**Kick-off: rescue contest rover**

A university robotics club enters this year's rescue robot contest and has asked us for a radio-controlled, four-wheeled rover. It drives up to a doll lying on the floor, takes it aboard and carries it out. We build one. The club wants it early enough to practise, and will repair it between runs with hand tools.

**The task**
- The doll weighs up to 1 kg. Its body is 100 mm wide and 250 mm long and must ride wholly on the rover.
- It lies flat on a hard floor. Anything that starts more than 1 mm above the floor pushes it along instead of getting under it.
- The course has a gate 450 mm wide. Two rovers stand nose to tail on a 1200 mm start base, so ours may be 600 mm long.
- A run lasts 15 minutes. We need at least 0.25 m/s, and no more than 5 s to get ready for the pick-up once the rover has stopped.
- The floor is level, indoors and dry.
- The rover weighs 5 kg at most without the doll, so that one student can lift it over the barrier.

**The driver** sees only the picture from an on-board camera, which must not drop out when motors start.

**Safety**
- One button on the outside cuts all drive power.
- The doll must not sink or fall when power goes.
- Nothing that lifts may start by itself when power returns.

**Already owned by the club**
- 7.2 V six-cell packs, 135 x 47 x 24 mm
- a six-channel radio, whose receiver measures 16 x 47 x 35 mm

**Money and making**

Bought parts and material should stay under 1,000 euros. A small machine shop makes the rest. It has one machinist, stocks bar and sheet in inch sizes, and gets no money for dies or moulds.

**Design reasoning**

## What the doll and the course ask

I size for 6 kg: the 5 kg limit plus the doll, 59 N in all. A wheel carries 15 N, or 30 N when a stiff frame rocks on two diagonal wheels. The doll's worst place is the nose edge.

x runs forward from the rear axle, y to the left, z up from the floor.

## Getting under a limp doll

| Question | Chosen | Rejected, and why |
|---|---|---|
| Pick-up | Belt conveyor that draws the doll aboard | Arm: 10 N at 0.3 m is 3 N m, against 0.4 N m from a hobby servo; gripping also needs more radio channels |
| Turning | Steered front wheels | Skid steering on two driven wheels: the front pair scrubs with 59/2 x 0.8 = 23.6 N at 0.25 m, or 5.9 N m. At a 376 mm track that is 16 N, 0.88 N m per wheel, against 0.7 rated |
| Chassis | Ladder of square tube, about 160 g | 1.9 mm plate of 354 x 268: 490 g, with I = 153 mm⁴ against 455 for two rails alone |
| Bed lift | Worm gear and crank | Servo on the same crank: 0.4 N m against 0.98 needed, and it lets go without power |

A fixed ramp would scrape along the floor all day, so the bed tilts about an axis 120 high, from 10° nose up to 26° down. The belt is 116 wide with 286 exposed.

A folded lip lies flush ahead of the nose roller. A 0.3 mm PET film taped on it forms the edge, 307.5 from the axis. Lowered, its underside is at 120 - 307.5 sin 26° + 17 cos 26° = 0.5 mm. Two sleeved prongs stand beside the lowered lip and keep the doll between them.

## Frame and wheels

59 N at mid-wheelbase gives 59 x 250/4 = 3.7 N m. On the two inner rails alone, at a drilled section of 37.7 mm³ each, that is 49 MPa. Rocking on two diagonal wheels, one rail alone would see 98, against a yield of about 170 for 6063-T6.

The cost aim rules out making wheels. Narrow model-car wheels of 112 x 28 come with a 12 mm hexagon, and the axles are made to suit.

The gate sets their width. On the tightest curve the outer front wheel turns 17° about a kingpin 178 from the middle, so the rover turns about a point 250/tan 17° - 178 = 640 from its middle. The outer front tyre reaches out to 250/sin 17° + 24 = 879, or 880 with the tyre's length, and the inner rear one in to 640 - 202 = 438. That is a sweep of 442. Wheels 42 wide, grown outward, would sweep 470 and miss the gate by 20.

Each rear wheel has a 50 rpm gearmotor: π x 0.112 x 50/60 = 0.29 m/s. Together they push 2 x 0.7/0.056 = 25 N, against about 3 N of rolling drag at 5%. The axle runs in two 6800 bearings, 7.5 between centres. With 30 N acting 18.6 outside the outer one, that bearing carries 104 N; 24 N of side force at the floor adds 24 x 56/7.5 = 179 N. Most of this stays off the gearbox.

## Steering round the bed

The servo lies under the bed. Rods and bell cranks carry its motion round the bed to the knuckles. The front cranks' forward arms lean 18° outward, so the inner wheel turns 27° and the outer 17°.

At a standstill each tyre resists with about 15 N x 0.8 x 15 mm = 0.18 N m, taking 15 mm as the lever in its contact patch. For two, through the 22 mm horn and 26 mm knuckle arms, the servo needs 0.30 N m. It is rated 0.3 and peaks at 0.4, so it is better to steer while rolling; if it stalls at rest, a stronger servo has to go in.

## Lifting the bed and holding it

The doll at the edge puts 10 x 0.3075 = 3.1 N m on the tilt axis. A bent crank with a 54.5 mm arm lifts both bed rails through slots. At worst its bar is 171 from the tilt axis, so it needs 3.1 x 54.5/171 = 0.98 N m. The bed's own weight is partly balanced by the roller, motor and camera behind the axis.

A 120 rpm motor through 20:1 gives 6 rpm and, at 28% efficiency with a dry mesh, 0.25 x 20 x 0.28 = 1.4 N m. The crank swings 138°, which takes 3.8 s.

- **Wheel teeth:** 1.4 N m at 12.5 mm radius is 112 N; 112/(10 x 1.25 x 0.32) = 28 MPa in acetal.
- **Jam:** a current limit holds the crank to 2.8 N m. The teeth then see 56 MPa, against a yield of about 65. The 5 mm brass leg sees 2.8 x 49/54.5 = 2.5 N m, or 205 MPa, which annealed brass would not stand: the parts list must still ask for half-hard rod, which yields at about 360.
- **Worm thrust:** it goes into two bearings in a block ahead of the gearbox.
- **Holding:** the lead angle is 4.9°. At the expected 44% efficiency in grease the friction angle is about 6°, so the worm should lock.

## Moving the belt

Lifting and dragging the doll up 26° takes 4.4 + 0.4 x 9 = 8 N, or 0.12 N m at the head roller; its motor gives 0.35. Two rubber-ringed wheels pinch the belt to that roller. A ladder chain also drives the return roller near the nose. A push switch under the cover stops the belt when the doll arrives.

## Materials and processes for one rover

| Pieces | Material | Process | What it asks of the shape |
|---|---|---|---|
| Rails, bars, rungs, mast | 6063-T6 tube, 7.94 x 1 | Sawn, drilled | Square ends, through holes |
| Plates, bed rails, box | 5052-H32 sheet | Laser, some folded | Flat outlines; bush seats reamed afterwards |
| Wheel carriers, knuckles | 6061-T6 | Milled | Carrier's bearing seat and motor pilot in one set-up |
| Wheel axles, lift shafts, worm | 11SMnPb30 steel | Turned | Steps along one axis |
| Lift crank, prongs | C260 brass | Bent | One radius per rod |
| Steering cranks, horn, switch cams | Acetal, 3 mm | Laser | Flat |
| Worm wheel | Acetal | Turned, hobbed | Hub beside the teeth |

Nothing needs a die or mould. Gearmotors, servos, bearings, belting, chain, switches and camera are bought.

## Six channels, one stop button

The channels are steering, drive, tilt, belt direction, belt speed and camera pan. Two servos with cams press microswitches for tilt and belt direction. The pan servo holds a 133 g camera unit; with its mass up to 14 mm off the pan axis, the lowered bed asks 1.3 N x sin 26° x 14 mm = 0.008 N m of its rated 0.1.

The stop button on the mast opens the main relay and takes the supply from all four gearmotors. An interlock relay pulls in only with the tilt switches at rest. Camera and transmitter have their own four AA cells, so motor current cannot pull the picture down.

Power leads enter the rear box through grommets. The limit switches' leads run between the left rails, clear of the steering crank. The receiver's aerial wire runs up a plastic tube.

## Assembly and repair

The ladder is bolted up first, then steering servo, wheel drives, lift and steering rods. The bed is built on the bench and lowered between its two posts, with the crank's legs entering the lift shafts. Box, mast and pack follow, and the wheels go on last.

The box lid carries no leads; with it off, the relay board's fuse and sockets will face the hand. Slots under the tilt motor's screws set the worm's backlash.

## Check against the brief

| Target | Verdict |
|---|---|
| Gate 450 | Met: 404 with the wheels straight, which leaves 23 a side. On its tightest curve the rover sweeps 442, which leaves only 4 a side |
| Length 600 | Met: 544 with the bed level, its longest position |
| Mass 5 kg | To be tested: estimated at 3.6 kg |
| Doll 1 kg | To be tested: the doll alone takes 0.98 of 1.4 N m, and the bed's unbalanced weight and friction come on top. It does not tip if the rover's own centre lies over 50 mm behind the front axle |
| Doll 100 x 250 | Met: 116 x 278 ahead of the stop switch |
| Edge within 1 mm | To be tested: 0.5 nominal, but tyre squash is of that order, so the limit cam is set on the floor |
| 0.25 m/s; ready in 5 s | Met at rated motor speed: 0.29 m/s; 3.8 s |
| 15 minutes | To be tested: 22 W x 0.25 h = 5.5 Wh, from a 12 Wh pack |
| Doll holds without power | To be tested in grease and under vibration; if the bed creeps, the worm needs a flatter lead |
| Stop, no self-start, steady picture | Provided in the circuit; to be tested. The relay board is drawn bare: relays, fuse and sockets aren't in the model yet |
| Owned pack and radio | Met: both fit, all six channels used |
| 1,000 euros | Not costed; model-car wheels, hobby servos and sawn stock serve it, but the parts must be priced before ordering |
| Repair with hand tools | Met for screwed pieces only: bearings and bushes are pressed or glued in, so the club needs spares with them fitted |
| Time to practise | Not shown: making hours and delivery times have to be worked out |

Weak spots, of which the second and third stay open:
- The film wears and is replaced.
- A doll whose head or leg arrives to one side can miss the stop switch, and the driver stops the belt by the picture. The switch needs a flap as wide as the belt.
- The tilt has limit switches but no hard stop. One that stands the 2.8 N m must be added at each end.
- There are no springs or seals, and the prong tips stand only about 15 mm off the floor, so the rover stays on level, dry ground.

design.py (build123d, millimetres) builds the pieces and their assembly, and ends with product, the parts list, where each made piece names the folder of its shop programs. Its other words: bodies: what moves as one, the first standing still; joins: how the copies of a body hold; joints: a tree, each at 0 in the pose drawn; loops: pins that close a linkage; couples: gears, screws, belts and cables; followers: pushed along until they touch; rolls: how it runs on the floor; cables: drawn only; order: each copy with the way it comes from, and how far; show: about six seconds of the product at work; along: threaded on before the wire is fixed; carries: the load of its use; yearly: how many are made in a year; spec: the ratings, loads, sizes and flows of such a product; drives: what moves each axis; tools: tool points with their payload. Part 1 of 4:

FILE: design.py
"""Rescue contest rover: a steered four-wheel ladder chassis with a tilting belt conveyor."""

import math
from contextlib import contextmanager

from build123d import *


# ---------------------------------------------------------------- Stock and holes
BAR, WALL = 7.938, 1  # 5/16 in square bar and tube for the 8 mm sections
THIN, SHEET, PLATE, ACETAL = 0.91, 1.52, 1.9, 3  # stock gauges for 1, 1.5 and 2 mm sheet
THICK, STOUT = 3.04, 4.76  # for plates that carry threads
LIGHT = 1.21  # the thinnest sheet that takes clinch nuts and standoffs
ANGLE_WALL = 1.5
CLEAR = {2: 2.2, 3: 3.2}
PITCH = {2: 0.4, 2.5: 0.45, 3: 0.5, 4: 0.7}
BORE, JOURNAL = 5, 4.95  # every plain pivot
PIN_HOLE = 1.98  # for a 2 mm dowel pin
EDGE, SMALL_EDGE = 0.3, 0.2

# ---------------------------------------------------------------- Chassis
WHEELBASE, WHEEL_Y, TYRE_D, TYRE_W, RIM_D = 250, 188, 112, 28, 76  # narrow tyres keep the tightest curve inside the gate
AXLE_Z = TYRE_D / 2
RAIL_Z, INNER_Y, OUTER_Y = 68, 88, 130
RAIL_TOP, RAIL_BOTTOM = RAIL_Z + BAR / 2, RAIL_Z - BAR / 2
CROSS_Z = RAIL_Z + BAR
CROSS_TOP = CROSS_Z + BAR / 2
RUNG_X, MID_X, UNDER_X, CRANK_X = 36, 122, 131, 200
OVER = 4  # a bar runs this far past its last hole
CARRIER_Y, CARRIER_FOOT = 160, 22
KINGPIN_Y, GUSSET = 178, 15.5
LOWER_Z = 2 * AXLE_Z - CROSS_Z
AXLE_POST = RAIL_BOTTOM - LOWER_Z - BAR / 2
AXLE_POST_THREADS = [(0, 1, 9), (AXLE_POST, -1, 10)]  # end, way in, depth
POST_Y, TILT_Z = 75, 120

# ---------------------------------------------------------------- Wheels: model-car type on a 12 mm hex
HEX, HEX_CORNERS, HEX_LONG, HUB_OUT = 12, 13.8, 6, 4.5
STUDS, STUD, STUD_HIGH = 38, 4.4, 2
KNUCKLE = (15.875, 12.7, 30)
KNUCKLE_ARM, KNUCKLE_TONGUE = 26, (6, 5)
KNUCKLE_BEARING = (5, 11, 4, 12.6, 0.8)  # MF115: bore, outside, width, flange and its width
AXLE_BEARING = (10, 19, 5)  # 6800
BEARING_GAP, BEARING_JOURNAL = 2.5, AXLE_BEARING[0] + 0.01  # each rear axle and the worm run in a pair of them
BEARING_PAIR = 2 * AXLE_BEARING[2] + BEARING_GAP
INNER_SPACER, INNER_SPACER_BORE = [(12.7, BEARING_GAP)], 10.1
KNUCKLE_SEAT, AXLE_SEAT, SEAT_RELIEF, TONGUE_R = KNUCKLE_BEARING[1] - 0.01, AXLE_BEARING[1] + 0.02, 16.8, 2
CARRIER_BOSS = (25, 15.88)  # its diameter, and the carrier's thickness through it
KNUCKLE_PLAY = 0.1  # the spacer is longer than the bearings stand apart, so the wheel nut clamps their inner rings only
KNUCKLE_OUT = (KNUCKLE[1] + KNUCKLE_PLAY) / 2 + KNUCKLE_BEARING[4]
HUB_LONG = WHEEL_Y + HUB_OUT - KINGPIN_Y - KNUCKLE_OUT
HEX_HUB = [(6.8, 0.6), (8, HUB_LONG - HEX_LONG - 0.6), (HEX_CORNERS, HEX_LONG)]
AXLE_END = [(3, 1.6), (4, 7.5)]
FRONT_AXLE_HEX = (5.5, 3)  # a spanner holds the axle here while the wheel nut is run on
FRONT_AXLE = [(6.8, FRONT_AXLE_HEX[1] + 1), (4.98, 2 * KNUCKLE_OUT + HUB_LONG - 0.5), *AXLE_END]
CARRIER_OUT = CARRIER_Y - BAR / 2 + CARRIER_BOSS[1]
REAR_AXLE_Y, REAR_COLLAR = CARRIER_OUT - BEARING_PAIR, 11
REAR_AXLE = [(BEARING_JOURNAL, BEARING_PAIR), (12, REAR_COLLAR), (8, WHEEL_Y + HUB_OUT - HEX_LONG - CARRIER_OUT - REAR_COLLAR), (HEX_CORNERS, HEX_LONG), *AXLE_END]
REAR_SOCKET, REAR_SET = 19.5, BEARING_PAIR + 3
BEARING_SPACER, SPACER_BORE = [(6.8, 2 * KNUCKLE_OUT - 2 * KNUCKLE_BEARING[2])], 5.1

# ---------------------------------------------------------------- Sleeves, bushes and spacers: (diameter, length) from z = 0
PIVOT_SLEEVE = [(7, 0.6), (JOURNAL, BAR + 0.8)]
CRANK_SLEEVE = [(7, 3), (JOURNAL, ACETAL + 0.4)]
BUSH = [(9, 1), (7.03, 3)]
BUSH_SEAT = 7
CLINCH = (4.2, 0.9, 6.3, 1.5)  # self-clinching nut M3: shank and body
STANDOFF = (4.2, 6)  # flush self-clinching standoff M3
SPACER, SWITCH_SPACER, PLATE_POST, SPACER_D = 6.5, 11.5, 19, 5.5
CLAMP, CLAMP_HOLES = (12, 7), (-3.1, 3.1)  # tapped strip behind the lip's ears and the prongs

# ---------------------------------------------------------------- Bought drives
MOTOR_OFFSET, MOTOR_HOLES, MOTOR_BOSS, MOTOR_SHAFT = 7, 31, 12, 6  # 37 mm spur gearmotor face
GEARBOX_D, MOTOR_PILOT = 37, (MOTOR_BOSS + 0.02, 1.6)
WHEEL_MOTOR = (21.5, 28, 33, 22)  # gearbox length, can diameter and length, shaft length
TILT_MOTOR = (15, 34, 26, 22)
BELT_MOTOR = (11, 33, 10, 17)
SERVO_HOLES = [(-14, -5), (34, 5)]  # standard servo, 48 x 10
SERVO_TAB, SERVO_DISC, DISC_HOLES = 2.5, 15.5, [(0, -7.5), (0, 7.5)]
MICRO_HOLES, MICRO_TAB, MICRO_DISC = [(-8.5, 0), (19.5, 0)], 2, 14.5
MICRO_DISC_HOLES, MICRO_WINDOW = [(-6, 0), (6, 0)], ((-6, 17), (-6.2, 6.2))

# ---------------------------------------------------------------- Steering
CRANK_ARM, CRANK_TIP = 19, 24
SERVO_X, HORN_ARM, HORN_SPREAD, SERVO_BOLT_Y = 81, 22, 4.5, 15  # the servo lies under the bed
SERVO_Z = RAIL_TOP - THICK - SERVO_TAB
BALL, BALL_HIGH, SOCKET_LONG, ROD_IN = 4.8, 5, 13, 6  # M2 ball ends
MID_CRANK_Z = CROSS_TOP + CRANK_SLEEVE[0][1]
FRONT_CRANK_Z = RAIL_BOTTOM - SPACER - CRANK_SLEEVE[0][1] - ACETAL
TONGUE_Y = (KNUCKLE[1] - KNUCKLE_TONGUE[0]) / 2
STEER = 30
ACKERMANN = 18  # the front crank's forward arm leans outward, so that the inner wheel turns 27 deg and the outer 17
FRONT_ARM = Vector(CRANK_ARM, 0).rotate(Axis.Z, ACKERMANN)


def rod_ends(side):
    """The two ball centres of each steering rod on that side."""
    mid, front = MID_CRANK_Z + ACETAL + BALL_HIGH, FRONT_CRANK_Z + ACETAL + BALL_HIGH
    return {
        "cross rod": (Vector(SERVO_X + HORN_ARM, side * HORN_SPREAD, SERVO_Z + SERVO_DISC + ACETAL + BALL_HIGH), Vector(MID_X - CRANK_ARM, side * OUTER_Y, mid)),
        "drag link": (Vector(MID_X, side * (OUTER_Y + CRANK_ARM), mid), Vector(CRANK_X, side * (OUTER_Y + CRANK_ARM), front)),
        "tie rod": (Vector(CRANK_X + FRONT_ARM.X, side * (OUTER_Y + FRONT_ARM.Y), front), Vector(WHEELBASE - KNUCKLE_ARM, side * (KINGPIN_Y - TONGUE_Y), AXLE_Z + KNUCKLE_TONGUE[1] / 2 + BALL_HIGH)),
    }


ROD_LONG = {name: round((b - a).length - 2 * (SOCKET_LONG - ROD_IN), 1) for name, (a, b) in rod_ends(1).items()}

# ---------------------------------------------------------------- Bed: u along it from the tilt axis, w up from it
TILT_UP, TILT_DOWN = 10, 26
BED = Location((MID_X, 0, TILT_Z), (0, -TILT_UP, 0))
BELT_W, BELT_T, BELT_TOP = 116, 1.5, 17
WAFFLE = (4.5, 6, 0.55)  # pitch along, pitch across and depth of the belt's pattern, on its open run only
SPLICE_U, SPLICE_SKEW = 160, 20
PAN_Y, PAN_U, PAN_LOW, PAN_TOP = 59, (-62, 254), 0, BELT_TOP - BELT_T
GUIDE_Y = PAN_Y + SHEET + SPACER
SIDE_Y = GUIDE_Y + SHEET
GAP_Y = PAN_Y + SHEET + SPACER / 2
HEAD_D, NOSE_D, RETURN_D = 28, 10, 12.7  # the chain turns the return roller 1% faster than the belt runs
HEAD, NOSE, RETURN = (-85, PAN_TOP - HEAD_D / 2), (262, PAN_TOP - NOSE_D / 2), (232.6, -6)  # head to return suits a chain of 185 links
CHAIN_TAKE_UP, BEARER_RIM = 2, 6  # the return roller's bushes slide so far each way to tension the chain
HEAD_TUBE, HEAD_HALF, SPIGOT = (25.4, 1.5), 56.5, 10
TUBE_SEAT = 22.8
SPIGOT_D, SPIGOT_FLANGE = TUBE_SEAT + 0.05, (25, 1.5)
CHAIN_PITCH, CHAIN_W, CHAIN_WIRE, CHAIN_RUNG = 3.75, 4.6, 0.8, 0.75  # ladder chain with round wire rungs
HEAD_TEETH, RETURN_TEETH, TOOTH_W, TOOTH_GAP, TOOTH_HIGH = 21, 10, 2.4, 1.587, 1.5
TOOTH_FLARE = {HEAD_TEETH: 22, RETURN_TEETH: 30}  # each flank leans so far from the middle of its gap, and lets a rung swing in
HEAD_CLOCK, RETURN_CLOCK = 180, 271  # where each sprocket's first gap stands
HEAD_PITCH_R, RETURN_PITCH_R = (CHAIN_PITCH / 2 / math.sin(math.pi / n) for n in (HEAD_TEETH, RETURN_TEETH))
HEAD_SPROCKET = [(SPIGOT_D, SPIGOT), SPIGOT_FLANGE, (13, GAP_Y - TOOTH_W / 2 - HEAD_HALF - 1.5), (round(2 * (HEAD_PITCH_R + TOOTH_HIGH), 1), TOOTH_W)]
ROLLER_PLUG = [(SPIGOT_D, SPIGOT), SPIGOT_FLANGE, (8, SIDE_Y - BUSH[0][1] - HEAD_HALF - 1.7), (JOURNAL, 4.5)]
RETURN_HALF, END_PLAY = 57, 0.5
RETURN_END = GUIDE_Y + 3.2 - RETURN_HALF
RETURN_COLLAR = GUIDE_Y - BUSH[0][1] - RETURN_HALF - END_PLAY
RETURN_ROLLER = [(JOURNAL, RETURN_END), (RETURN_D, 2 * RETURN_HALF), (7, RETURN_COLLAR), (JOURNAL, RETURN_END - RETURN_COLLAR)]
RETURN_SPROCKET = [(11, GAP_Y - TOOTH_W / 2 - RETURN_HALF), (round(2 * (RETURN_PITCH_R + TOOTH_HIGH), 1), TOOTH_W), (7, GUIDE_Y - BUSH[0][1] - GAP_Y - TOOTH_W / 2 - END_PLAY)]
PINCH_D, PINCH_RING, PINCH_GROOVE, PINCH_Y = 50, 3, 3.15, 54
PINCH = (HEAD[0], BELT_TOP + PINCH_D / 2 - 0.4)
PINCH_WHEEL = [(PINCH_D - 2, 5), (12, SIDE_Y - BUSH[0][1] - PINCH_Y - 2.7)]
PINCH_END = SIDE_Y + 3.2 - PINCH_Y + 2.5
PINCH_SHAFT = [(JOURNAL, PINCH_END), (6.35, 2 * PINCH_Y - 5), (JOURNAL, PINCH_END)]
NOSE_AXLE_D, NOSE_AXLE_HALF, NOSE_BORE, TAKE_UP = 6.35, 71, 6.6, 2.5
ANCHOR_U, ANCHOR_W, ANCHOR = 86, 8, (16, 12.7, 6.35)
ANCHOR_SCREWS = [(90, 16.5), (98, 16.5)]
TAKE_UP_U, TAKE_UP_THREADS = (95, 288), (7, 38)
WHISKERS, WHISKER_W = [(-1, 269), (1, 277.5), (1, 285.5)], 2.5  # side, and place on its take-up rod
SIDE_REAR, SIDE_FRONT, SIDE_LOW, SIDE_STEP, COVER_W = -115, 10, -20, 29, 62
COVER_U, COVER_NECK, COVER_NARROW = (-104, -19), -57, 49
COVER_ANGLE, COVER_BOLTS_U, COVER_BOLT_Y, COVER_BOLT_W = 15.875, (-51, -31), 62, 51
PAN_BOLTS, EAR_BOLT, PLATE_BOLT = [(-55, 5.8), (14, 4.8), (205, 5.8)], (2.5, 23), (-21, -5.5)
LIP_U, LIP_EARS, LIP_CLAMP, LIP_Y = (269, 296), (271.5, 284), (277.5, 11.5), PAN_Y - 0.2
FILM_U, FILM_T = (273, 307.5), 0.3  # lowered, the film's edge skims the floor
LIP_BOLTS = [(LIP_CLAMP[0] + u, LIP_CLAMP[1]) for u in CLAMP_HOLES]
SENSOR_U, SENSOR_W, SENSOR_BOLTS = -34, 44, [(-57, -14), (-57, 14)]
SENSOR, SENSOR_BUTTON, SENSOR_TRAVEL = [(19, 11), (17, 2)], (9, 9, 23), 2  # the button's diameter and its two ends
PAN_AXIS_U, CAMERA_YAW, CAMERA_PITCH, CAMERA_AT = -93, -13, 22, (-14, 34)
CAMERA, LENS_D, LENS_LONG, CAMERA_HOLES = (50, 31, 31), 30, 37, (-4, 14)

# ---------------------------------------------------------------- Lift
LIFT_X, LIFT_Z, ARM_Y, ARM_LONG, ARM_D, ARM_BEND = 231, 79, 75.5, 54.5, 5, 7.5
ARM_TAIL, SLOT_W, SLOT_U, SLOT_WIDE, SLOT_RIM = 2, -5, (94, 176), ARM_D + 0.3, 5
ARM_HOLE = ARM_D + 0.1
LIFT_PLATE_Y = INNER_Y - BAR / 2 - PLATE
LIFT_BOLTS_X = (217, 243)
LIFT_HEAD_Y = 71
LIFT_SHAFT = [(11, LIFT_PLATE_Y - BUSH[0][1] - 0.1 - LIFT_HEAD_Y), (JOURNAL, 57)]
CLIP_Y, CLIP_GROOVE = OUTER_Y - BAR / 2 + BUSH[0][1] + 0.1, (3.2, 0.7)
WORM_Y = (INNER_Y + OUTER_Y) / 2
MODULE, WHEEL_TEETH, WHEEL_FACE, WHEEL_HUB, BACKLASH = 1.25, 20, 10, (16, 7), 0.2  # the mesh runs in grease
WORM_PITCH_D, WORM_COLLAR, WORM_NECK, WORM_LONG = 14.5, (12.7, 6), (11, 6), 25
WORM_Z = LIFT_Z + (WORM_PITCH_D + MODULE * WHEEL_TEETH) / 2
LEAD = math.pi * MODULE
LEAD_ANGLE = math.degrees(math.atan(MODULE / WORM_PITCH_D))
BRACKET_X, BRACKET_T, BRACKET_NOTCH, BRACKET_BOLTS_X = 208, 2.66, 16, (188, CRANK_X)
MESH_SETTING = 1  # the motor slides up and down in its bracket to set the backlash
BLOCK_LONG = 17  # the worm's bearings lie in a block that continues the gearbox
TILT_MOTOR_X = BRACKET_X - BLOCK_LONG
WORM_CLIP = (8, 1.1, 1.6)  # groove for a DIN 6799 clip: diameter, width and the land behind it
WORM_X = BRACKET_X - BEARING_PAIR - sum(WORM_CLIP[1:])
CAM_Y, CAM_R, CAM_LIFT, CAM_RAMP = 97.5, 11.5, 2, 16  # the limit cam is turned on its shaft until the lip stops at the floor
LIMIT_GAP, LIMIT_THICK, LIMIT_HOLES, LIMIT_TABS = 0.5, 6.4, [(-7, -9), (2.5, -9)], (-10.3, -3, 5.8)
LIMIT_AT = {"upper": 230, "lower": 290}  # the switches' angles round the cam
LIMIT_TRIP, CAM_TRIP, CAM_SET = 0.6, 6.9, 150  # a plunger trips this far in, so many degrees before the top of the ramp; the set screw's angle


def lift_angle(tilt):
    """The lift crank's angle above the horizontal when the bed stands nose up by tilt."""
    t = math.radians(tilt)
    w = (LIFT_Z - TILT_Z) * math.cos(t) - (LIFT_X - MID_X) * math.sin(t)
    return tilt + math.degrees(math.asin((SLOT_W - w) / ARM_LONG))


ARM_UP = lift_angle(TILT_UP)
ARM_WAY = Vector(math.cos(math.radians(ARM_UP)), 0, math.sin(math.radians(ARM_UP)))
LIFT_SWING = ARM_UP - lift_angle(-TILT_DOWN)

# ---------------------------------------------------------------- Prongs and their stay chains
PRONG_D, PRONG_X, PRONG_Z, PRONG_BEND_X, PRONG_R = 4, 281, 48, 356, 20
PRONG_TIP, PRONG_POINT = (391, 70, 16), 8  # the sleeve is shrunk to a point
PRONG_Y = LIFT_PLATE_Y - PRONG_D / 2
PRONG_BOLT_X, PRONG_CLAMP_X, SLEEVE_X = 286, 300, 308
STAY_X, STAY_Z = (14, 291.5), 41.5
LUG_BOLTS_X, LUG_SLIDE = (14, 26), 4  # the lug slides on its two bolts to draw the chain taut
PRONG_LEG = Vector(PRONG_TIP) - Vector(PRONG_BEND_X, PRONG_Y, PRONG_Z)
PRONG_ANGLE = round(PRONG_LEG.get_angle(Vector(1, 0, 0)))
PRONG_LEAN = round(math.degrees(math.atan(PRONG_LEG.Y / PRONG_LEG.Z)))
PRONG_CUT = PRONG_R * math.tan(math.radians(PRONG_ANGLE / 2))
PRONG_RUNS = (round(PRONG_BEND_X - PRONG_X - PRONG_CUT), round(PRONG_LEG.length - PRONG_CUT) - PRONG_POINT + 2)

# ---------------------------------------------------------------- Rear box, mast and radio
BOX_X, BOX_DEEP, BOX_Z, BOX_HIGH, BOX_Y = -60, 40, 60, 120, INNER_Y - BAR / 2
BOX_TOP, BOX_BACK = BOX_Z + BOX_HIGH, BOX_X - BOX_DEEP
BOX_BOLTS_X, MAST_BOLTS_Z, LID_SCREWS_Z, LID_FLANGE = (-92, -74), (100, 165), (88, 160), 13
GROMMET_AT, GROMMET_HOLE, GROMMET_BORE = (-80, 128), 17, 14
MAST_X, MAST_TOP = -66, 317
AERIAL_D, AERIAL_WALL, AERIAL_ENTRY, AERIAL_TOP = 9.5, 1.5, 175, 420
BUTTON_X, BUTTON_D, BUTTON_TOP, BUTTON_SHOULDER = -63, 23, 321, 34
LEDGE_Z = BUTTON_TOP - BUTTON_SHOULDER - 5.5 / 2  # the flat of an M3 nut takes the blow on the stop button
BUTTON_Y = -(INNER_Y + BAR / 2 + BUTTON_D / 2)
WHIP_ANGLE, WHIP_BRACKET, WHIP_BOLT, WHIP_AT, SMA_HOLE = 12.7, 20, 8, (7.5, 14), 6.5
WHIP_D, WHIP_TOP, FLAG, FLAG_Z, FLAG_TURN = 5, 390, (62, 42, 0.3), 331, 35
FLAG_R = WHIP_D / 2 + 0.05
BOARD, BOARD_CORNER, BOARD_Z, BOARD_HOLES = (140, 76, 1.6), 2, 134, [(x, y) for x in (-65, 0, 65) for y in (-33, 33)]
PLUGS = {"battery": (-58.5, -18), "stop": (-58, 10), "wheel supply": (-24, -28), "belt controller": (14, -28), "belt motor": (31.3, -28), "sensor": (50.5, -28),
         "tilt motor": (-54, 27), "limits": (-16, 29), "tilt switches": (12, 27), "belt switch": (58, -4), "receiver": (59, 12)}
RECEIVER, RECEIVER_AT = (16, 47, 35), (-47.5, 92)
BATTERY, BATTERY_X, PAD = (135, 47, 24), -40, (118, 32, 3)
TRAY_Z = CROSS_TOP + SPACER
STRAP_X, STRAP_W = 72, 15
DECK_Z = CROSS_TOP + PLATE_POST
DECK_TOP = DECK_Z + THICK
DECK_POSTS = [(-RUNG_X, -101), (RUNG_X, -101), (RUNG_X, -150)]
CAM_SERVOS_X, CAM_SERVO_Y, SWITCH_CAM_R, SWITCH_CAM_LIFT = (-19, 65), -138, 12, 2
SWITCH, SWITCH_HOLES, PLUNGER = (28, 16, 10.3), [(-3.1, -15.95), (19.1, -5.65)], 2.8  # V-type microswitch, 22.2 x 10.3


# ================================================================ Helpers for sketches and features
def outline(points, radius=1.5):
    """A polygon with rounded corners."""
    with BuildSketch() as s:
        with BuildLine():
            Polyline(*points, close=True)
        make_face()
        fillet(s.vertices(), radius)
    return s.sketch


def hull(circles, grow=0):
    """What a taut band encloses round circles (x, y, r), listed counter-clockwise."""
    normals = []
    for (x0, y0, r0), (x1, y1, r1) in zip(circles, circles[1:] + circles[:1]):
        normals.append(math.atan2(y1 - y0, x1 - x0) - math.acos((r0 - r1) / math.hypot(x1 - x0, y1 - y0)))
    on = lambda c, a: (c[0] + (c[2] + grow) * math.cos(a), c[1] + (c[2] + grow) * math.sin(a))
    with BuildSketch() as s:
        with BuildLine():
            for k, c in enumerate(circles):
                wrap = (normals[k] - normals[k - 1]) % math.tau
                ThreePointArc(on(c, normals[k - 1]), on(c, normals[k - 1] + wrap / 2), on(c, normals[k]))
                Line(on(c, normals[k]), on(circles[(k + 1) % len(circles)], normals[k]))
        make_face()
    return s.sketch


def lathe_profile(steps, edge=EDGE):
    """(r, z) along the outside of a stepped round piece, with its two ends chamfered."""
    points, z = [], 0
    for d, length in steps:
        points += [(d / 2, z), (d / 2, z + length)]
        z += length
    first, last = points[0][0], points[-1][0]
    return [(first - edge, 0), (first, edge), *points[1:-1], (last, z - edge), (last - edge, z)] if edge else points


def section(points, bore=0):
    """The half section in XZ between a bore and an outside profile."""
    with BuildSketch(Plane.XZ) as s:
        with BuildLine():
            Polyline((bore / 2, points[0][1]), *points, (bore / 2, points[-1][1]), close=True)
        make_face()
    return s.sketch


def long(steps):
    return sum(length for _, length in steps)


def frame_at(point, z_dir=(0, 0, 1), x_dir=None):
    z_dir = Vector(z_dir).normalized()
    return Plane(point, x_dir or ((0, 0, 1) if abs(z_dir.X) > 0.9 else Vector(1, 0, 0) - z_dir * z_dir.X), z_dir).location


def holes(d, points, along=(0, 0, 1), reach=400):
    """Through holes in the part that is being built."""
    with Locations(*[frame_at(p, along) for p in points]):
        Cylinder(d / 2, reach, mode=Mode.SUBTRACT)


def blind(d, depth, point, along):
    """A drilled hole that ends in the drill's point."""
    with Locations(frame_at(point, along)):
        add(Solid.revolve(section([(d / 2, 0), (d / 2, depth), (0.01, depth + 0.3 * d)]).face(), 360, Axis.Z), mode=Mode.SUBTRACT)


def tapped(d, depth, point, along):
    """A blind thread, with the tap drill three pitches deeper."""
    blind(d - PITCH[d], depth + 3 * PITCH[d], point, along)
    with Locations(frame_at(point, along)):
        Cylinder(d / 2, depth, align=BASE, mode=Mode.SUBTRACT)


def block(x, y, z, mode=Mode.ADD):
    """A box between two values of each coordinate."""
    with Locations((x[0], y[0], z[0])):
        Box(x[1] - x[0], y[1] - y[0], z[1] - z[0], align=Align.MIN, mode=mode)


def disc(d, z, at=(0, 0), mode=Mode.ADD):
    with Locations((*at, z[0])):
        Cylinder(d / 2, z[1] - z[0], align=BASE, mode=mode)


def folded(points, t, plane):
    """The section of a sheet folded one way at an inside radius of its thickness; points run along its middle."""
    middle = [Vector(p) for p in points]
    legs = [(b - a).normalized() for a, b in zip(middle, middle[1:])]
    inward = [legs[0].cross(legs[1]).normalized().cross(leg) for leg in legs]
    with BuildSketch(plane) as s:
        with BuildLine():
            for r in (t, 2 * t):
                at = middle[0] + inward[0] * (1.5 * t - r)
                for corner, a, b in zip(middle[1:], inward, inward[1:]):
                    centre = corner + (a + b) / (1 + a.dot(b)) * 1.5 * t
                    Line(at, centre - a * r)
                    ThreePointArc(centre - a * r, centre - (a + b).normalized() * r, at := centre - b * r)
                Line(at, middle[-1] + inward[-1] * (1.5 * t - r))
            for end in (0, -1):
                Line(middle[end] - inward[end] * t / 2, middle[end] + inward[end] * t / 2)
        make_face()
    return s.sketch


BASE = (Align.CENTER, Align.CENTER, Align.MIN)
X, Y, Z = Vector(1, 0, 0), Vector(0, 1, 0), Vector(0, 0, 1)


# ================================================================ Chassis bars: along x, on the chassis's own coordinate
def drilled_bar(start, end, upright=(), level=(), hollow=True):
    """Square bar with (position, diameter) holes along z and along y."""
    with BuildPart() as p:
        with BuildSketch(Plane.YZ.offset(start)):
            Rectangle(BAR, BAR)
            if hollow:
                Rectangle(BAR - 2 * WALL, BAR - 2 * WALL, mode=Mode.SUBTRACT)
        extrude(amount=end - start)
        for way, pattern in ((Z, upright), (Y, level)):
            for x, d in pattern:
                holes(d, [(x, 0, 0)], way)
    return p.part


def m3(*places):
    return [(x, CLEAR[3]) for x in places]


RAIL_HOLES = (-RUNG_X, RUNG_X, MID_X, UNDER_X, WHEELBASE)


def make_inner_rail_right():
    return drilled_bar(BOX_BACK, WHEELBASE + OVER, m3(*RAIL_HOLES), m3(*BOX_BOLTS_X, *LUG_BOLTS_X, *LIFT_BOLTS_X))


def make_inner_rail_left():
    return drilled_bar(BOX_BACK, WHEELBASE + OVER, m3(*RAIL_HOLES, *BRACKET_BOLTS_X), m3(*BOX_BOLTS_X, *LUG_BOLTS_X, *LIFT_BOLTS_X))


def make_outer_rail():
    return drilled_bar(-RUNG_X - OVER, WHEELBASE + OVER, m3(*RAIL_HOLES, *BRACKET_BOLTS_X), m3(*LIFT_BOLTS_X))


RECEIVER_BOLTS_Y = (RECEIVER_AT[0] - 14, RECEIVER_AT[0] + 14)


def make_rear_bar():
    both = [s * y for s in (-1, 1) for y in (INNER_Y, OUTER_Y, CARRIER_Y)]
    return drilled_bar(-CARRIER_Y - OVER, CARRIER_Y + OVER, m3(*both, DECK_POSTS[0][1]), m3(*RECEIVER_BOLTS_Y))


def make_middle_bar():
    both = [s * y for s in (-1, 1) for y in (SERVO_BOLT_Y, POST_Y, INNER_Y, OUTER_Y)]
    return drilled_bar(-OUTER_Y - OVER, OUTER_Y + OVER, m3(*both), [(s * (POST_Y - GUSSET), CLEAR[2]) for s in (-1, 1)])


def make_carrier_rung_right():
    return drilled_bar(INNER_Y - OVER, CARRIER_Y + OVER, m3(INNER_Y, OUTER_Y, CARRIER_Y, *[-y for x, y in DECK_POSTS[1:]]))


def make_carrier_rung_left():
    return drilled_bar(INNER_Y - OVER, CARRIER_Y + OVER, m3(INNER_Y, OUTER_Y, CARRIER_Y))


def make_under_rung():
    return drilled_bar(INNER_Y - OVER, OUTER_Y + OVER, m3(INNER_Y, OUTER_Y))


def make_mast():
    return drilled_bar(RAIL_TOP, MAST_TOP, m3(MAST_TOP - WHIP_BOLT), m3(*MAST_BOLTS_Z, LEDGE_Z))


def make_upper_arm():
    return drilled_bar(INNER_Y - BAR / 2, KINGPIN_Y + 6, [*m3(INNER_Y, OUTER_Y), (KINGPIN_Y, BORE)], hollow=False)


def make_lower_arm():
    return drilled_bar(OUTER_Y - BAR / 2, KINGPIN_Y + 6, [*m3(OUTER_Y), (KINGPIN_Y, BORE)], [(OUTER_Y + GUSSET, CLEAR[2])], hollow=False)


def make_axle_post():
    with BuildPart() as p:
        add(drilled_bar(0, AXLE_POST, level=[(GUSSET - BAR / 2, CLEAR[2])], hollow=False))
        holes(3 - PITCH[3], [(0, 0, 0)], X)
        for end, way, depth in AXLE_POST_THREADS:
            with Locations(frame_at((end, 0, 0), way * X)):
                Cylinder(1.5, depth, align=BASE, mode=Mode.SUBTRACT)
    return p.part


def make_pivot_post():
    with BuildPart() as p:
        add(drilled_bar(0, TILT_Z - CROSS_TOP + 6, [(TILT_Z - CROSS_TOP, BORE)], [(GUSSET - BAR / 2, CLEAR[2])], hollow=False))
        tapped(3, 9, (0, 0, 0), X)
    return p.part


def make_gusset():
    with BuildPart() as p:
        extrude(outline([(-3.5, -3.5), (GUSSET + 4, -3.5), (GUSSET + 4, 2), (2, GUSSET + 4), (-3.5, GUSSET + 4)], 1), SHEET, dir=Z)
        holes(CLEAR[2], [(GUSSET, 0), (0, GUSSET)])
    return p.part


def make_aerial_tube():
    with BuildPart() as p:
        with BuildSketch(Plane.XY.offset(RAIL_TOP)):
            Circle(AERIAL_D / 2)
            Circle(AERIAL_D / 2 - AERIAL_WALL, mode=Mode.SUBTRACT)
        extrude(amount=AERIAL_TOP - RAIL_TOP)
        holes(CLEAR[3], [(0, 0, z) for z in MAST_BOLTS_Z], Y)
        holes(CLEAR[3], [(AERIAL_D / 2, 0, AERIAL_ENTRY)], X, AERIAL_D)
    return p.part


# ================================================================ Wheel carriers, axles and wheels
def motor_face(up):
    """The two screws of a gearmotor whose case lies up (1) or down (-1) from its shaft."""
    return [(s * MOTOR_HOLES / 2, up * MOTOR_OFFSET) for s in (-1, 1)]


def bearing_seat(top, at=(0, 0)):
    """Cuts the pilot for a gearmotor's boss at z = 0 and, in line with it, the seat of a pair of bearings that ends at top."""
    holes(MOTOR_PILOT[0], [at])
    disc(SEAT_RELIEF, (MOTOR_PILOT[1], top), at, Mode.SUBTRACT)
    with Locations(at):
        add(Solid.revolve(section([(AXLE_SEAT / 2, top - BEARING_PAIR), (AXLE_SEAT / 2, top - EDGE), (AXLE_SEAT / 2 + EDGE, top)]).face(), 360, Axis.Z), mode=Mode.SUBTRACT)


def carrier_outline():
    top, half, low = RAIL_TOP - AXLE_Z, RUNG_X + OVER + 1, -MOTOR_OFFSET - CARRIER_FOOT
    return outline([(-half, top), (-half, 0), (-13, low), (13, low), (half, 0), (half, top)])


def make_wheel_carrier():
    with BuildPart() as p:
        extrude(carrier_outline(), BAR, dir=Z)
        disc(CARRIER_BOSS[0], (BAR, CARRIER_BOSS[1]))
        bearing_seat(CARRIER_BOSS[1])
        holes(CLEAR[3], motor_face(-1))
        for s in (-1, 1):
            tapped(3, 9.5, (s * RUNG_X, RAIL_TOP - AXLE_Z, BAR / 2), -Y)
    return p.part


def knuckle_outline():
    """The T of the body and its steering arm, in x and z."""
    half, tip, top, arm = KNUCKLE[0] / 2, -KNUCKLE_ARM - 3.5, KNUCKLE[2] / 2, KNUCKLE_TONGUE[1] / 2
    upper = [(half, top), (-half, top), (-half, arm), (tip, arm)]
    with BuildSketch() as s:
        Polygon(*upper, *[(x, -z) for x, z in upper[::-1]], align=None)
        fillet([v for v in s.vertices() if abs(v.X + half) < 0.01 and abs(v.Y) < top - 1], TONGUE_R)
    return s.sketch


def make_knuckle():
    """The axle runs along y and the kingpin along z; turned over, it serves the other side."""
    with BuildPart() as p:
        extrude(Plane.XZ * knuckle_outline(), KNUCKLE[1] / 2, both=True)
        block((-2 * KNUCKLE_ARM, -KNUCKLE[0] / 2), (KNUCKLE_TONGUE[0] - KNUCKLE[1] / 2, KNUCKLE[1]), (-KNUCKLE[2], KNUCKLE[2]), Mode.SUBTRACT)
        holes(KNUCKLE_SEAT, [(0, 0, 0)], Y)
        holes(CLEAR[2], [(-KNUCKLE_ARM, -TONGUE_Y)])
        holes(3, [(0, 0)])
    return p.part


def turned(steps, bore=0, edge=EDGE):
    with BuildPart() as p:
        revolve(section(lathe_profile(steps, edge), bore), Axis.Z)
    return p.part


def hexagon(flats=HEX):
    """The 12 mm wheel hex of model cars, or another width across flats."""
    with BuildSketch() as s:
        RegularPolygon(flats / 2, 6, major_radius=False, rotation=30)
    return s.sketch


def make_front_axle():
    with BuildPart() as p:
        add(turned(FRONT_AXLE))
        with BuildSketch():
            Circle(FRONT_AXLE[0][0])
            add(hexagon(FRONT_AXLE_HEX[0]), mode=Mode.SUBTRACT)
        extrude(amount=FRONT_AXLE_HEX[1], mode=Mode.SUBTRACT)
    return p.part


def motor_socket(depth, set_at):
    """Cuts the socket for a gearmotor's shaft from z = 0, and the hole of its set screw."""
    blind(MOTOR_SHAFT - 0.2, depth + 1, (0, 0, 0), Z)
    disc(MOTOR_SHAFT, (0, depth), mode=Mode.SUBTRACT)
    holes(3, [(4, 0, set_at)], X, 8)


def make_rear_axle():
    with BuildPart() as p:
        add(turned(REAR_AXLE))
        motor_socket(REAR_SOCKET, REAR_SET)
        extrude(hexagon(), long(REAR_AXLE), mode=Mode.INTERSECT)
    return p.part


def make_hex_hub():
    with BuildPart() as p:
        add(turned(HEX_HUB, BORE))
        extrude(hexagon(), HUB_LONG, mode=Mode.INTERSECT)
    return p.part


def make_bearing_spacer():
    return turned(BEARING_SPACER, SPACER_BORE, 0)


def make_inner_spacer():
    return turned(INNER_SPACER, INNER_SPACER_BORE, 0)


def make_pivot_sleeve():
    return turned(PIVOT_SLEEVE, CLEAR[3], SMALL_EDGE)


def make_crank_sleeve():
    return turned(CRANK_SLEEVE, CLEAR[3], SMALL_EDGE)


def make_bush():
    return turned(BUSH, BORE, SMALL_EDGE)


def make_spacer():
    return turned([(SPACER_D, SPACER)], CLEAR[3], 0)


def make_switch_spacer():
    return turned([(SPACER_D, SWITCH_SPACER)], CLEAR[3], 0)


def make_plate_post():
    return turned([(SPACER_D, PLATE_POST)], CLEAR[3], 0)


def make_rim():
    """Five-spoke rim; z points outward from its middle plane."""
    r, half = RIM_D / 2, TYRE_W / 2 - 1
    with BuildPart() as p:
        with BuildSketch(Plane.XY.offset(HUB_OUT - 2)):
            with PolarLocations(0, 5):
                Polygon((0, -9), (r - 3, -3), (r - 3, 3), (0, 9), align=None)
        extrude(amount=half - HUB_OUT + 1)
        with BuildSketch(Plane.XY.offset(half - 6)):
            with PolarLocations(0, 5):
                Polygon((11, -3.6), (r - 6, -1), (r - 6, 1), (11, 3.6), align=None)
        extrude(amount=6, mode=Mode.SUBTRACT)
        revolve(section([(8, half - 4), (r, half - 0.5)]), Axis.Z, mode=Mode.SUBTRACT)
        revolve(section([(r, -half), (r, 1.5 - half), (r - 2, 1.5 - half), (r - 2, half - 1.5), (r, half - 1.5), (r, half)], RIM_D - 7), Axis.Z)
        disc(18, (HUB_OUT - HEX_LONG, HUB_OUT + 4))
        disc(12.5, (HUB_OUT + 3, half), mode=Mode.SUBTRACT)
        extrude(Pos(0, 0, -HEX_LONG) * hexagon(HEX + 0.05), HEX_LONG + HUB_OUT, dir=Z, mode=Mode.SUBTRACT)
        holes(4.1, [(0, 0)])
    return p.part


def tyre_section(inset):
    """The carcass in XZ, or with an inset the room inside it."""
    seat, crown, half = RIM_D / 2 - 2, TYRE_D / 2 - STUD_HIGH - inset, TYRE_W / 2 - inset
    foot = [(seat, half - 2.5), (seat + 2, half - 2.5), (seat + 2.5, half - 1), (seat + 8, half)]
    with BuildSketch(Plane.XZ) as s:
        with BuildLine():
            Line((seat, 0), foot[0])
            Polyline(*foot)
            RadiusArc(foot[-1], (crown - 1.6, half - 7), 9 - inset / 2)
            ThreePointArc((crown - 1.6, half - 7), (crown, 0), (crown - 1.6, 7 - half))
            RadiusArc((crown - 1.6, 7 - half), (seat + 8, -half), 9 - inset / 2)
            Polyline(*[(x, -z) for x, z in foot[::-1]], (seat, 0))
        make_face()
    return s.sketch


def make_tyre():
    rows = [(0, 0, 0), (4.3, 0.6, 12), (8.5, 2.4, 24), (12, 5.4, 50)]  # from the middle: across, drop, lean
    with BuildPart() as p:
        revolve(tyre_section(0), Axis.Z)
        studs = [Rot(0, 0, (k + row % 2 / 2) * 360 / STUDS) * Pos(TYRE_D / 2 - drop - STUD_HIGH, 0, s * across) * Rot(0, -s * lean, 0)
                 for row, (across, drop, lean) in enumerate(rows) for s in ((1, -1) if row else (1,)) for k in range(STUDS)]
        with Locations(*studs[:-2 * STUDS]):
            Box(2 * STUD_HIGH - 0.1, STUD, STUD - 0.6)
        with Locations(*studs[-2 * STUDS:]):
            Box(2.4, STUD, 2.6)
        revolve(tyre_section(2.2), Axis.Z, mode=Mode.SUBTRACT)
    return p.part


def make_tyre_insert():
    with BuildPart() as p:
        revolve(tyre_section(2.2), Axis.Z)
    return p.part


# ================================================================ Steering
def bell_crank(lean):
    """Four arms; the one along y and the one that leans from x carry the balls."""
    with BuildPart() as p:
        for turn, reach in ((lean, CRANK_ARM), (90, CRANK_ARM), (180, CRANK_TIP - 3), (270, CRANK_TIP - 8)):
            extrude(Rot(0, 0, turn) * hull([(0, 0, 5), (reach, 0, 3.2)]), ACETAL, dir=Z)
        holes(BORE, [(0, 0)])
        holes(CLEAR[2], [(X * CRANK_ARM).rotate(Axis.Z, lean), (0, CRANK_ARM), *[(-x, 0) for x in (11, 16, 21)], *[(0, -y) for y in (11, 16)]])
    return p.part


def make_bell_crank():
    return bell_crank(0)


def make_front_crank():
    """Turned over, it serves the other side."""
    return bell_crank(ACKERMANN)


def make_steering_horn():
    with BuildPart() as p:
        extrude(hull([(0, 0, 11), (HORN_ARM, -HORN_SPREAD, 3.2), (HORN_ARM, HORN_SPREAD, 3.2)]), ACETAL, dir=Z)
        holes(6, [(0, 0)])
        holes(CLEAR[2], [*DISC_HOLES, (HORN_ARM, -HORN_SPREAD), (HORN_ARM, HORN_SPREAD)])
    return p.part


def make_servo_plate():
    reach = MID_X - SERVO_X
    with BuildPart() as p:
        extrude(outline([(-15, -20), (reach + BAR / 2, -20), (reach + BAR / 2, 20), (15, 40), (-15, 40)], 3), THICK, dir=Z)
        block((-10.3, 10.3), (-10.3, 30.3), (0, THICK), Mode.SUBTRACT)
        holes(3, [(-y, x) for x, y in SERVO_HOLES])
        holes(CLEAR[3], [(reach, s * SERVO_BOLT_Y) for s in (-1, 1)])
    return p.part


def plain_rod(d, length):
    with BuildPart() as p:
        disc(d, (0, length))
    return p.part


def make_cross_rod():
    return plain_rod(2, ROD_LONG["cross rod"])


def make_drag_link():
    return plain_rod(2, ROD_LONG["drag link"])


def make_tie_rod():
    return plain_rod(2, ROD_LONG["tie rod"])


def make_link_ball():
    with BuildPart() as p:
        Sphere(BALL / 2)
        block((-3, 3), (-3, 3), (1.9, 3), Mode.SUBTRACT)
        disc(2.7, (-BALL_HIGH, 0))
        disc(4.2, (-BALL_HIGH, 0.8 - BALL_HIGH))
        holes(2.1, [(0, 0)])
    return p.part


def make_link_socket():
    """The eye lies round the origin, the shank along x."""
    with BuildPart() as p:
        disc(7.4, (-0.9, 0.9))
        block((0, 5.5), (-2, 2), (-0.9, 0.9))
        with Locations(frame_at((4.8, 0, 0), X)):
            Cylinder(2.1, SOCKET_LONG - 4.8, align=BASE)
        with Locations(frame_at((SOCKET_LONG, 0, 0), -X)):
            Cylinder(1, ROD_IN + 1, align=BASE, mode=Mode.SUBTRACT)
        Sphere(BALL / 2 + 0.03, mode=Mode.SUBTRACT)
    return p.part


# ================================================================ Lift and prongs: plates in x and z from the lift shaft
def from_lift(points):
    return [(x - LIFT_X, z - LIFT_Z) for x, z in points]


LIFT_BOLTS = from_lift([(x, RAIL_Z) for x in LIFT_BOLTS_X])


def make_bearing_plate():
    with BuildPart() as p:
        extrude(outline(from_lift([(212, 64), (245.9, 64), (245.9, 86), (212, 86)]), 1), PLATE, dir=Z)
        holes(BUSH_SEAT, [(0, 0)])
        holes(CLEAR[3], LIFT_BOLTS)
    return p.part


def make_prong_plate():
    corners = [(208, 63), (240, 63), (248, 37), (304, 37), (305, 55), (282, 64), (254, 64), (252, 86), (208, 86)]
    with BuildPart() as p:
        extrude(outline(from_lift(corners)), PLATE, dir=Z)
        holes(BUSH_SEAT, [(0, 0)])
        holes(CLEAR[3], LIFT_BOLTS)
        holes(CLEAR[2], from_lift([(PRONG_BOLT_X, PRONG_Z), *[(PRONG_CLAMP_X, PRONG_Z + z) for z in CLAMP_HOLES], (STAY_X[1], STAY_Z)]))
    return p.part


def make_clamp_plate():
    with BuildPart() as p:
        with BuildSketch():
            RectangleRounded(*CLAMP, 1.5)
        extrude(amount=THICK)
        holes(2, [(x, 0) for x in CLAMP_HOLES])
    return p.part


def make_stay_lug():
    bolts = [(x - STAY_X[0], 0) for x in LUG_BOLTS_X]
    with BuildPart() as p:
        extrude(hull([(-LUG_SLIDE / 2, 0, 4.5), (0, STAY_Z - RAIL_Z, 3.5), (bolts[1][0] + LUG_SLIDE / 2, 0, 4.5)]), PLATE, dir=Z)
        with BuildSketch():
            with Locations(*bolts):
                SlotCenterToCenter(LUG_SLIDE, CLEAR[3])
        extrude(amount=PLATE, mode=Mode.SUBTRACT)
        holes(CLEAR[2], [(0, STAY_Z - RAIL_Z)])
    return p.part


def limit_places():
    """The two limit switches in the limit plate's plane, under the cam; the lower one is turned over, so that their short ends face."""
    return [Rot(0, 0, at + 90) * Pos(0, -CAM_R - LIMIT_GAP) * Rot(0, over, 0) for at, over in zip(LIMIT_AT.values(), (0, 180))]


def make_limit_plate():
    with BuildPart() as p:
        extrude(outline(from_lift([(208.5, 54.5), (248.5, 54.5), (248.5, 71.5), (208.5, 71.5)])), STOUT, dir=Z)
        holes(3, LIFT_BOLTS)
        holes(2, [(place * Pos(x, y)).position for place in limit_places() for x, y in LIMIT_HOLES])
    return p.part


def lobed(radius, lift, start, end, ramp):
    """A round cam that stands higher by lift between two angles."""
    on = lambda r, a: (r * math.cos(math.radians(a)), r * math.sin(math.radians(a)))
    with BuildSketch() as s:
        with BuildLine():
            ThreePointArc(on(radius + lift, start), on(radius + lift, (start + end) / 2), on(radius + lift, end))
            Line(on(radius + lift, end), on(radius, end + ramp))
            ThreePointArc(on(radius, end + ramp), on(radius, (start + end) / 2 + 180), on(radius, start - ramp))
            Line(on(radius, start - ramp), on(radius + lift, start))
        make_face()
    return s.sketch


def make_limit_cam():
    """One end of the lobe meets the upper limit switch, the other the lower."""
    start, end = LIMIT_AT["lower"] + round(LIFT_SWING, 1) + CAM_TRIP - 360, LIMIT_AT["upper"] - CAM_TRIP
    way = X.rotate(Axis.Z, CAM_SET)
    with BuildPart() as p:
        extrude(lobed(CAM_R, CAM_LIFT, start, end, CAM_RAMP), STOUT, dir=Z)
        holes(BORE, [(0, 0)])
        holes(2.5, [way * CAM_R + Z * STOUT / 2], way, 2 * CAM_R)
    return p.part


WHEEL_PIN_Y = WORM_Y + WHEEL_FACE / 2 + WHEEL_HUB[1] / 2


def make_lift_shaft():
    """The crank's leg stands on the floor of the socket in its head, and a set screw keeps it there."""
    head_r, socket = LIFT_SHAFT[0][0] / 2, ARM_Y - LIFT_HEAD_Y
    with BuildPart() as p:
        add(turned(LIFT_SHAFT))
        with BuildSketch(Plane.XY.offset(CLIP_Y - LIFT_HEAD_Y)):
            Circle(BORE)
            Circle(CLIP_GROOVE[0] / 2, mode=Mode.SUBTRACT)
        extrude(amount=CLIP_GROOVE[1], mode=Mode.SUBTRACT)
        blind(ARM_HOLE, head_r + ARM_TAIL, (head_r, 0, socket), -X)
        holes(2.5, [(0, head_r, socket)], Y, 2 * head_r)
        holes(PIN_HOLE, [(0, 0, WHEEL_PIN_Y - LIFT_HEAD_Y)], X)
    return p.part


def bent_rod(d, first, angle, radius, second, bore=0):
    """A rod that runs along x from the origin and bends toward y."""
    with BuildPart() as p:
        with BuildLine() as path:
            run = Line((0, 0), (first, 0))
            bend = JernArc(run @ 1, run % 1, radius, angle)
            Line(bend @ 1, bend @ 1 + (bend % 1) * second)
        with BuildSketch(Plane.YZ):
            Circle(d / 2)
            if bore:
                Circle(bore / 2, mode=Mode.SUBTRACT)
        sweep(path=path.wire())
    return p.part


CRANK_LEG, CRANK_BAR = ARM_TAIL + ARM_LONG, 2 * ARM_Y


def make_lift_crank():
    """Two legs along x, and a bar along y that lifts both side rails."""
    with BuildPart() as p:
        with BuildLine() as path:
            FilletPolyline((0, 0), (CRANK_LEG, 0), (CRANK_LEG, CRANK_BAR), (0, CRANK_BAR), radius=ARM_BEND)
        with BuildSketch(Plane.YZ):
            Circle(ARM_D / 2)
        sweep(path=path.wire())
    return p.part


def prong(side):
    lean = math.radians(side * PRONG_LEAN)
    with BuildPart() as p:
        add(bent_rod(PRONG_D, PRONG_RUNS[0], PRONG_ANGLE, PRONG_R, PRONG_RUNS[1]))
        holes(CLEAR[2], [(PRONG_BOLT_X - PRONG_X, 0, 0)], (0, -math.sin(lean), math.cos(lean)), 10)
    return p.part


def make_prong_right():
    return prong(-1)


def make_prong_left():
    return prong(1)


def make_prong_sleeve():
    with BuildPart() as p:
        add(bent_rod(PRONG_D + 1.4, PRONG_RUNS[0] - SLEEVE_X + PRONG_X, PRONG_ANGLE, PRONG_R, PRONG_RUNS[1], PRONG_D))
        with Locations(Plane(p.faces().filter_by(GeomType.PLANE).sort_by(Axis.X)[-1])):
            Cone(PRONG_D / 2 + 0.7, 0.6, PRONG_POINT, align=BASE)
    return p.part


def make_stay_chain():
    span = STAY_X[1] - STAY_X[0]
    with BuildPart() as p:
        for z in (0, CHAIN_W - CHAIN_WIRE):
            block((1.5, span - 1.5), (-CHAIN_WIRE / 2, CHAIN_WIRE / 2), (z, z + CHAIN_WIRE))
        with Locations(*[(k * CHAIN_PITCH, 0, CHAIN_W / 2) for k in range(1, round(span / CHAIN_PITCH))]):
            Cylinder(CHAIN_RUNG / 2, CHAIN_W - CHAIN_WIRE)
        for x in (0, span):
            disc(4, (0, CHAIN_W), (x, 0))
        holes(CLEAR[2], [(0, 0), (span, 0)])
    return p.part


WORM_ROOT_R, WORM_TIP_R = WORM_PITCH_D / 2 - 1.25 * MODULE, WORM_PITCH_D / 2 + MODULE
WORM_BLANK = [(BEARING_JOURNAL, BRACKET_X - WORM_X), WORM_COLLAR, WORM_NECK, (2 * WORM_TIP_R, WORM_LONG)]
WORM_START, WORM_SOCKET, WORM_SET, WORM_FLANK = long(WORM_BLANK[:-1]), 21, WORM_BLANK[0][1] + WORM_COLLAR[1] / 2, 20


def worm_gap(r):
    """The width of the worm's groove at a radius."""
    return LEAD / 2 + 2 * (r - WORM_PITCH_D / 2) * math.tan(math.radians(WORM_FLANK))

def make_worm():
    """Single start, right hand; on the x side a groove lies at the end of the neck."""
    out = WORM_TIP_R + 0.2
    with BuildSketch(Plane.XZ) as groove:
        Polygon((WORM_ROOT_R, -worm_gap(WORM_ROOT_R) / 2), (out, -worm_gap(out) / 2), (out, worm_gap(out) / 2), (WORM_ROOT_R, worm_gap(WORM_ROOT_R) / 2), align=None)
    turn = Solid.sweep(groove.sketch.face(), Wire(Edge.make_helix(LEAD, LEAD, WORM_PITCH_D / 2)), is_frenet=True)
    with BuildPart() as p:
        add(turned(WORM_BLANK))
        for k in range(-1, math.ceil(WORM_LONG / LEAD) + 1):
            add(Pos(0, 0, WORM_START + k * LEAD) * turn, mode=Mode.SUBTRACT)
        with BuildSketch(Plane.XY.offset(WORM_CLIP[2])):
            Circle(BEARING_JOURNAL)
            Circle(WORM_CLIP[0] / 2, mode=Mode.SUBTRACT)
        extrude(amount=WORM_CLIP[1], mode=Mode.SUBTRACT)
        motor_socket(WORM_SOCKET, WORM_SET)
    return p.part


BLOCK_BLANK = [(GEARBOX_D, BLOCK_LONG)]
BLOCK_SHAFT, BLOCK_HOLES = (0, -MOTOR_OFFSET), motor_face(0)


def make_bearing_block():
    """Lies between the gearmotor and its bracket, and takes the worm's thrust and side load."""
    with BuildPart() as p:
        add(turned(BLOCK_BLANK))
        bearing_seat(BLOCK_LONG, BLOCK_SHAFT)
        holes(CLEAR[3], BLOCK_HOLES)
    return p.part


WHEEL_MODULE = MODULE / math.cos(math.radians(LEAD_ANGLE))
WHEEL_BLANK = [(round(WHEEL_MODULE * WHEEL_TEETH + 2 * MODULE, 2), WHEEL_FACE), WHEEL_HUB]


def make_worm_wheel():
    """Involute teeth at the worm's lead angle; a tooth points along x in the middle of the face."""
    pitch_r, pressure = WHEEL_MODULE * WHEEL_TEETH / 2, math.radians(WORM_FLANK)
    base_r, root_r, tip_r = pitch_r * math.cos(pressure), pitch_r - 1.25 * MODULE, WHEEL_BLANK[0][0] / 2
    involute = lambda r: math.tan(a := math.acos(min(base_r / r, 1))) - a
    half = lambda r: (math.pi * WHEEL_MODULE / 2 - BACKLASH) / (2 * pitch_r) + involute(pitch_r) - involute(r)
    twist = WHEEL_FACE * math.tan(math.radians(LEAD_ANGLE)) / pitch_r
    radii = [base_r + (tip_r - base_r) * k / 4 for k in range(5)]
    with BuildSketch() as teeth:
        with BuildLine():
            for k in range(WHEEL_TEETH):
                middle = k * math.tau / WHEEL_TEETH - twist / 2
                on = lambda r, a: (r * math.cos(middle + a), r * math.sin(middle + a))
                for s in (-1, 1):
                    Line(on(root_r, s * half(root_r)), on(base_r, s * half(base_r)))
                    Spline(*[on(r, s * half(r)) for r in radii])
                ThreePointArc(on(tip_r, -half(tip_r)), on(tip_r, 0), on(tip_r, half(tip_r)))
                ThreePointArc(on(root_r, half(root_r)), on(root_r, math.pi / WHEEL_TEETH), on(root_r, math.tau / WHEEL_TEETH - half(root_r)))
        make_face()
    with BuildPart() as p:
        add(Solid.extrude_linear_with_rotation(teeth.face(), (0, 0, 0), (0, 0, WHEEL_FACE), math.degrees(twist)))
        disc(WHEEL_HUB[0], (WHEEL_FACE, long(WHEEL_BLANK)))
        holes(BORE, [(0, 0)])
        holes(PIN_HOLE, [(0, 0, WHEEL_FACE + WHEEL_HUB[1] / 2)], X)
    return p.part


def make_motor_bracket():
    """Stands across the left ladder; the origin is under the upright's rear face, on the rails. The worm's collar drops into its notch."""
    half, shaft, t = (OUTER_Y - INNER_Y) / 2, WORM_Z - RAIL_TOP, BRACKET_T
    with BuildPart() as p:
        extrude(folded([(BRACKET_BOLTS_X[0] - BRACKET_X - 5, t / 2), (t / 2, t / 2), (t / 2, shaft + 16)], t, Plane.XZ), half + OVER, both=True)
        holes(CLEAR[3], [(x - BRACKET_X, s * half) for x in BRACKET_BOLTS_X for s in (-1, 1)])
        with BuildSketch(Plane.YZ):
            with Locations((0, shaft + BRACKET_NOTCH)):
                SlotCenterToCenter(2 * BRACKET_NOTCH, BRACKET_NOTCH, rotation=90)
            with Locations(*[(y, shaft + z) for y, z in motor_face(1)]):
                SlotCenterToCenter(MESH_SETTING, CLEAR[3], rotation=90)
        extrude(amount=t, mode=Mode.SUBTRACT)
    return p.part


# ================================================================ Bed: plates in u and w
def side_plate():
    corners = [(SIDE_REAR, SIDE_LOW), (SIDE_FRONT, SIDE_LOW), (SIDE_FRONT, SIDE_STEP), (COVER_U[1] - 1, SIDE_STEP), (COVER_U[1] - 1, COVER_W), (SIDE_REAR, COVER_W)]
    with BuildPart() as p:
        extrude(outline(corners, 1), SHEET, dir=Z)
        holes(CLEAR[3], [(0, 0), PAN_BOLTS[0], EAR_BOLT, PLATE_BOLT, *[(u, COVER_BOLT_W) for u in COVER_BOLTS_U]])
        holes(BUSH_SEAT, [PINCH])
    return p.part


BELT_MOTOR_HOLES = [(HEAD[0] + u, HEAD[1] + w) for u, w in motor_face(1)]


def make_side_plate_right():
    with BuildPart() as p:
        add(side_plate())
        holes(MOTOR_BOSS + 0.2, [HEAD])
        holes(CLEAR[3], BELT_MOTOR_HOLES)
    return p.part


def make_side_plate_left():
    with BuildPart() as p:
        add(side_plate())
        holes(BUSH_SEAT, [HEAD])
    return p.part


EAR = [(EAR_BOLT[0] + 5.5, SIDE_STEP - 1), (EAR_BOLT[0] - 5.5, SIDE_STEP - 1)]


def make_side_rail():
    """The lift crank's bar runs in the slot of its keel, which is long enough to thread a leg through."""
    low = SLOT_W - SLOT_WIDE / 2 - SLOT_RIM
    keel = [(SLOT_U[0] - 12, 1), (SLOT_U[0] - SLOT_RIM, low), (SLOT_U[1] + SLOT_RIM, low), (SLOT_U[1] + 12, 1)]
    corners = [(PAN_U[0], 1), *keel, (LIP_EARS[0] - 3, 1), (LIP_EARS[1], 8), (LIP_EARS[1], BELT_TOP), (EAR[0][0], BELT_TOP), *EAR, (EAR[1][0], BELT_TOP), (PAN_U[0], BELT_TOP)]
    with BuildPart() as p:
        extrude(outline(corners, 1), SHEET, dir=Z)
        with BuildSketch():
            with Locations(NOSE):
                SlotCenterToCenter(2 * TAKE_UP, NOSE_AXLE_D + 0.2)
            with Locations((sum(SLOT_U) / 2, SLOT_W)):
                SlotOverall(SLOT_U[1] - SLOT_U[0], SLOT_WIDE)
        extrude(amount=SHEET, mode=Mode.SUBTRACT)
        holes(CLEAR[3], [*PAN_BOLTS, EAR_BOLT])
        holes(CLEAR[2], LIP_BOLTS)
    return p.part


def make_guide_rail():
    top, tab, end = 12.5, ANCHOR_W + ANCHOR[1] + 0.5, RETURN[0] + CHAIN_TAKE_UP + BEARER_RIM
    tab_u = (ANCHOR_U - 5, ANCHOR_U + ANCHOR[0])
    corners = [(PAN_U[0], 0), (-34, 0), (-27, -12), (SIDE_FRONT - 2, -12), (SIDE_FRONT + 2, 0), (RETURN[0] - 18, 0), (RETURN[0] - 8, RETURN[1] - BEARER_RIM), (end, RETURN[1] - BEARER_RIM),
               (end, 4), (RETURN[0] - 8, top), (tab_u[1], top), (tab_u[1], tab), (tab_u[0], tab), (tab_u[0], top + 3), (30, top + 3), (30, top),
               (EAR[0][0], top), *EAR, (EAR[1][0], top), (PAN_U[0], top)]
    with BuildPart() as p:
        extrude(outline(corners, 1), SHEET, dir=Z)
        holes(CLEAR[3], [*PAN_BOLTS, EAR_BOLT, PLATE_BOLT])
        holes(CLINCH[0], [(0, 0)])
        holes(CLEAR[2], ANCHOR_SCREWS)
        with BuildSketch():
            with Locations(RETURN):
                SlotCenterToCenter(2 * CHAIN_TAKE_UP, BUSH_SEAT + 0.2)
        extrude(amount=SHEET, mode=Mode.SUBTRACT)
    return p.part
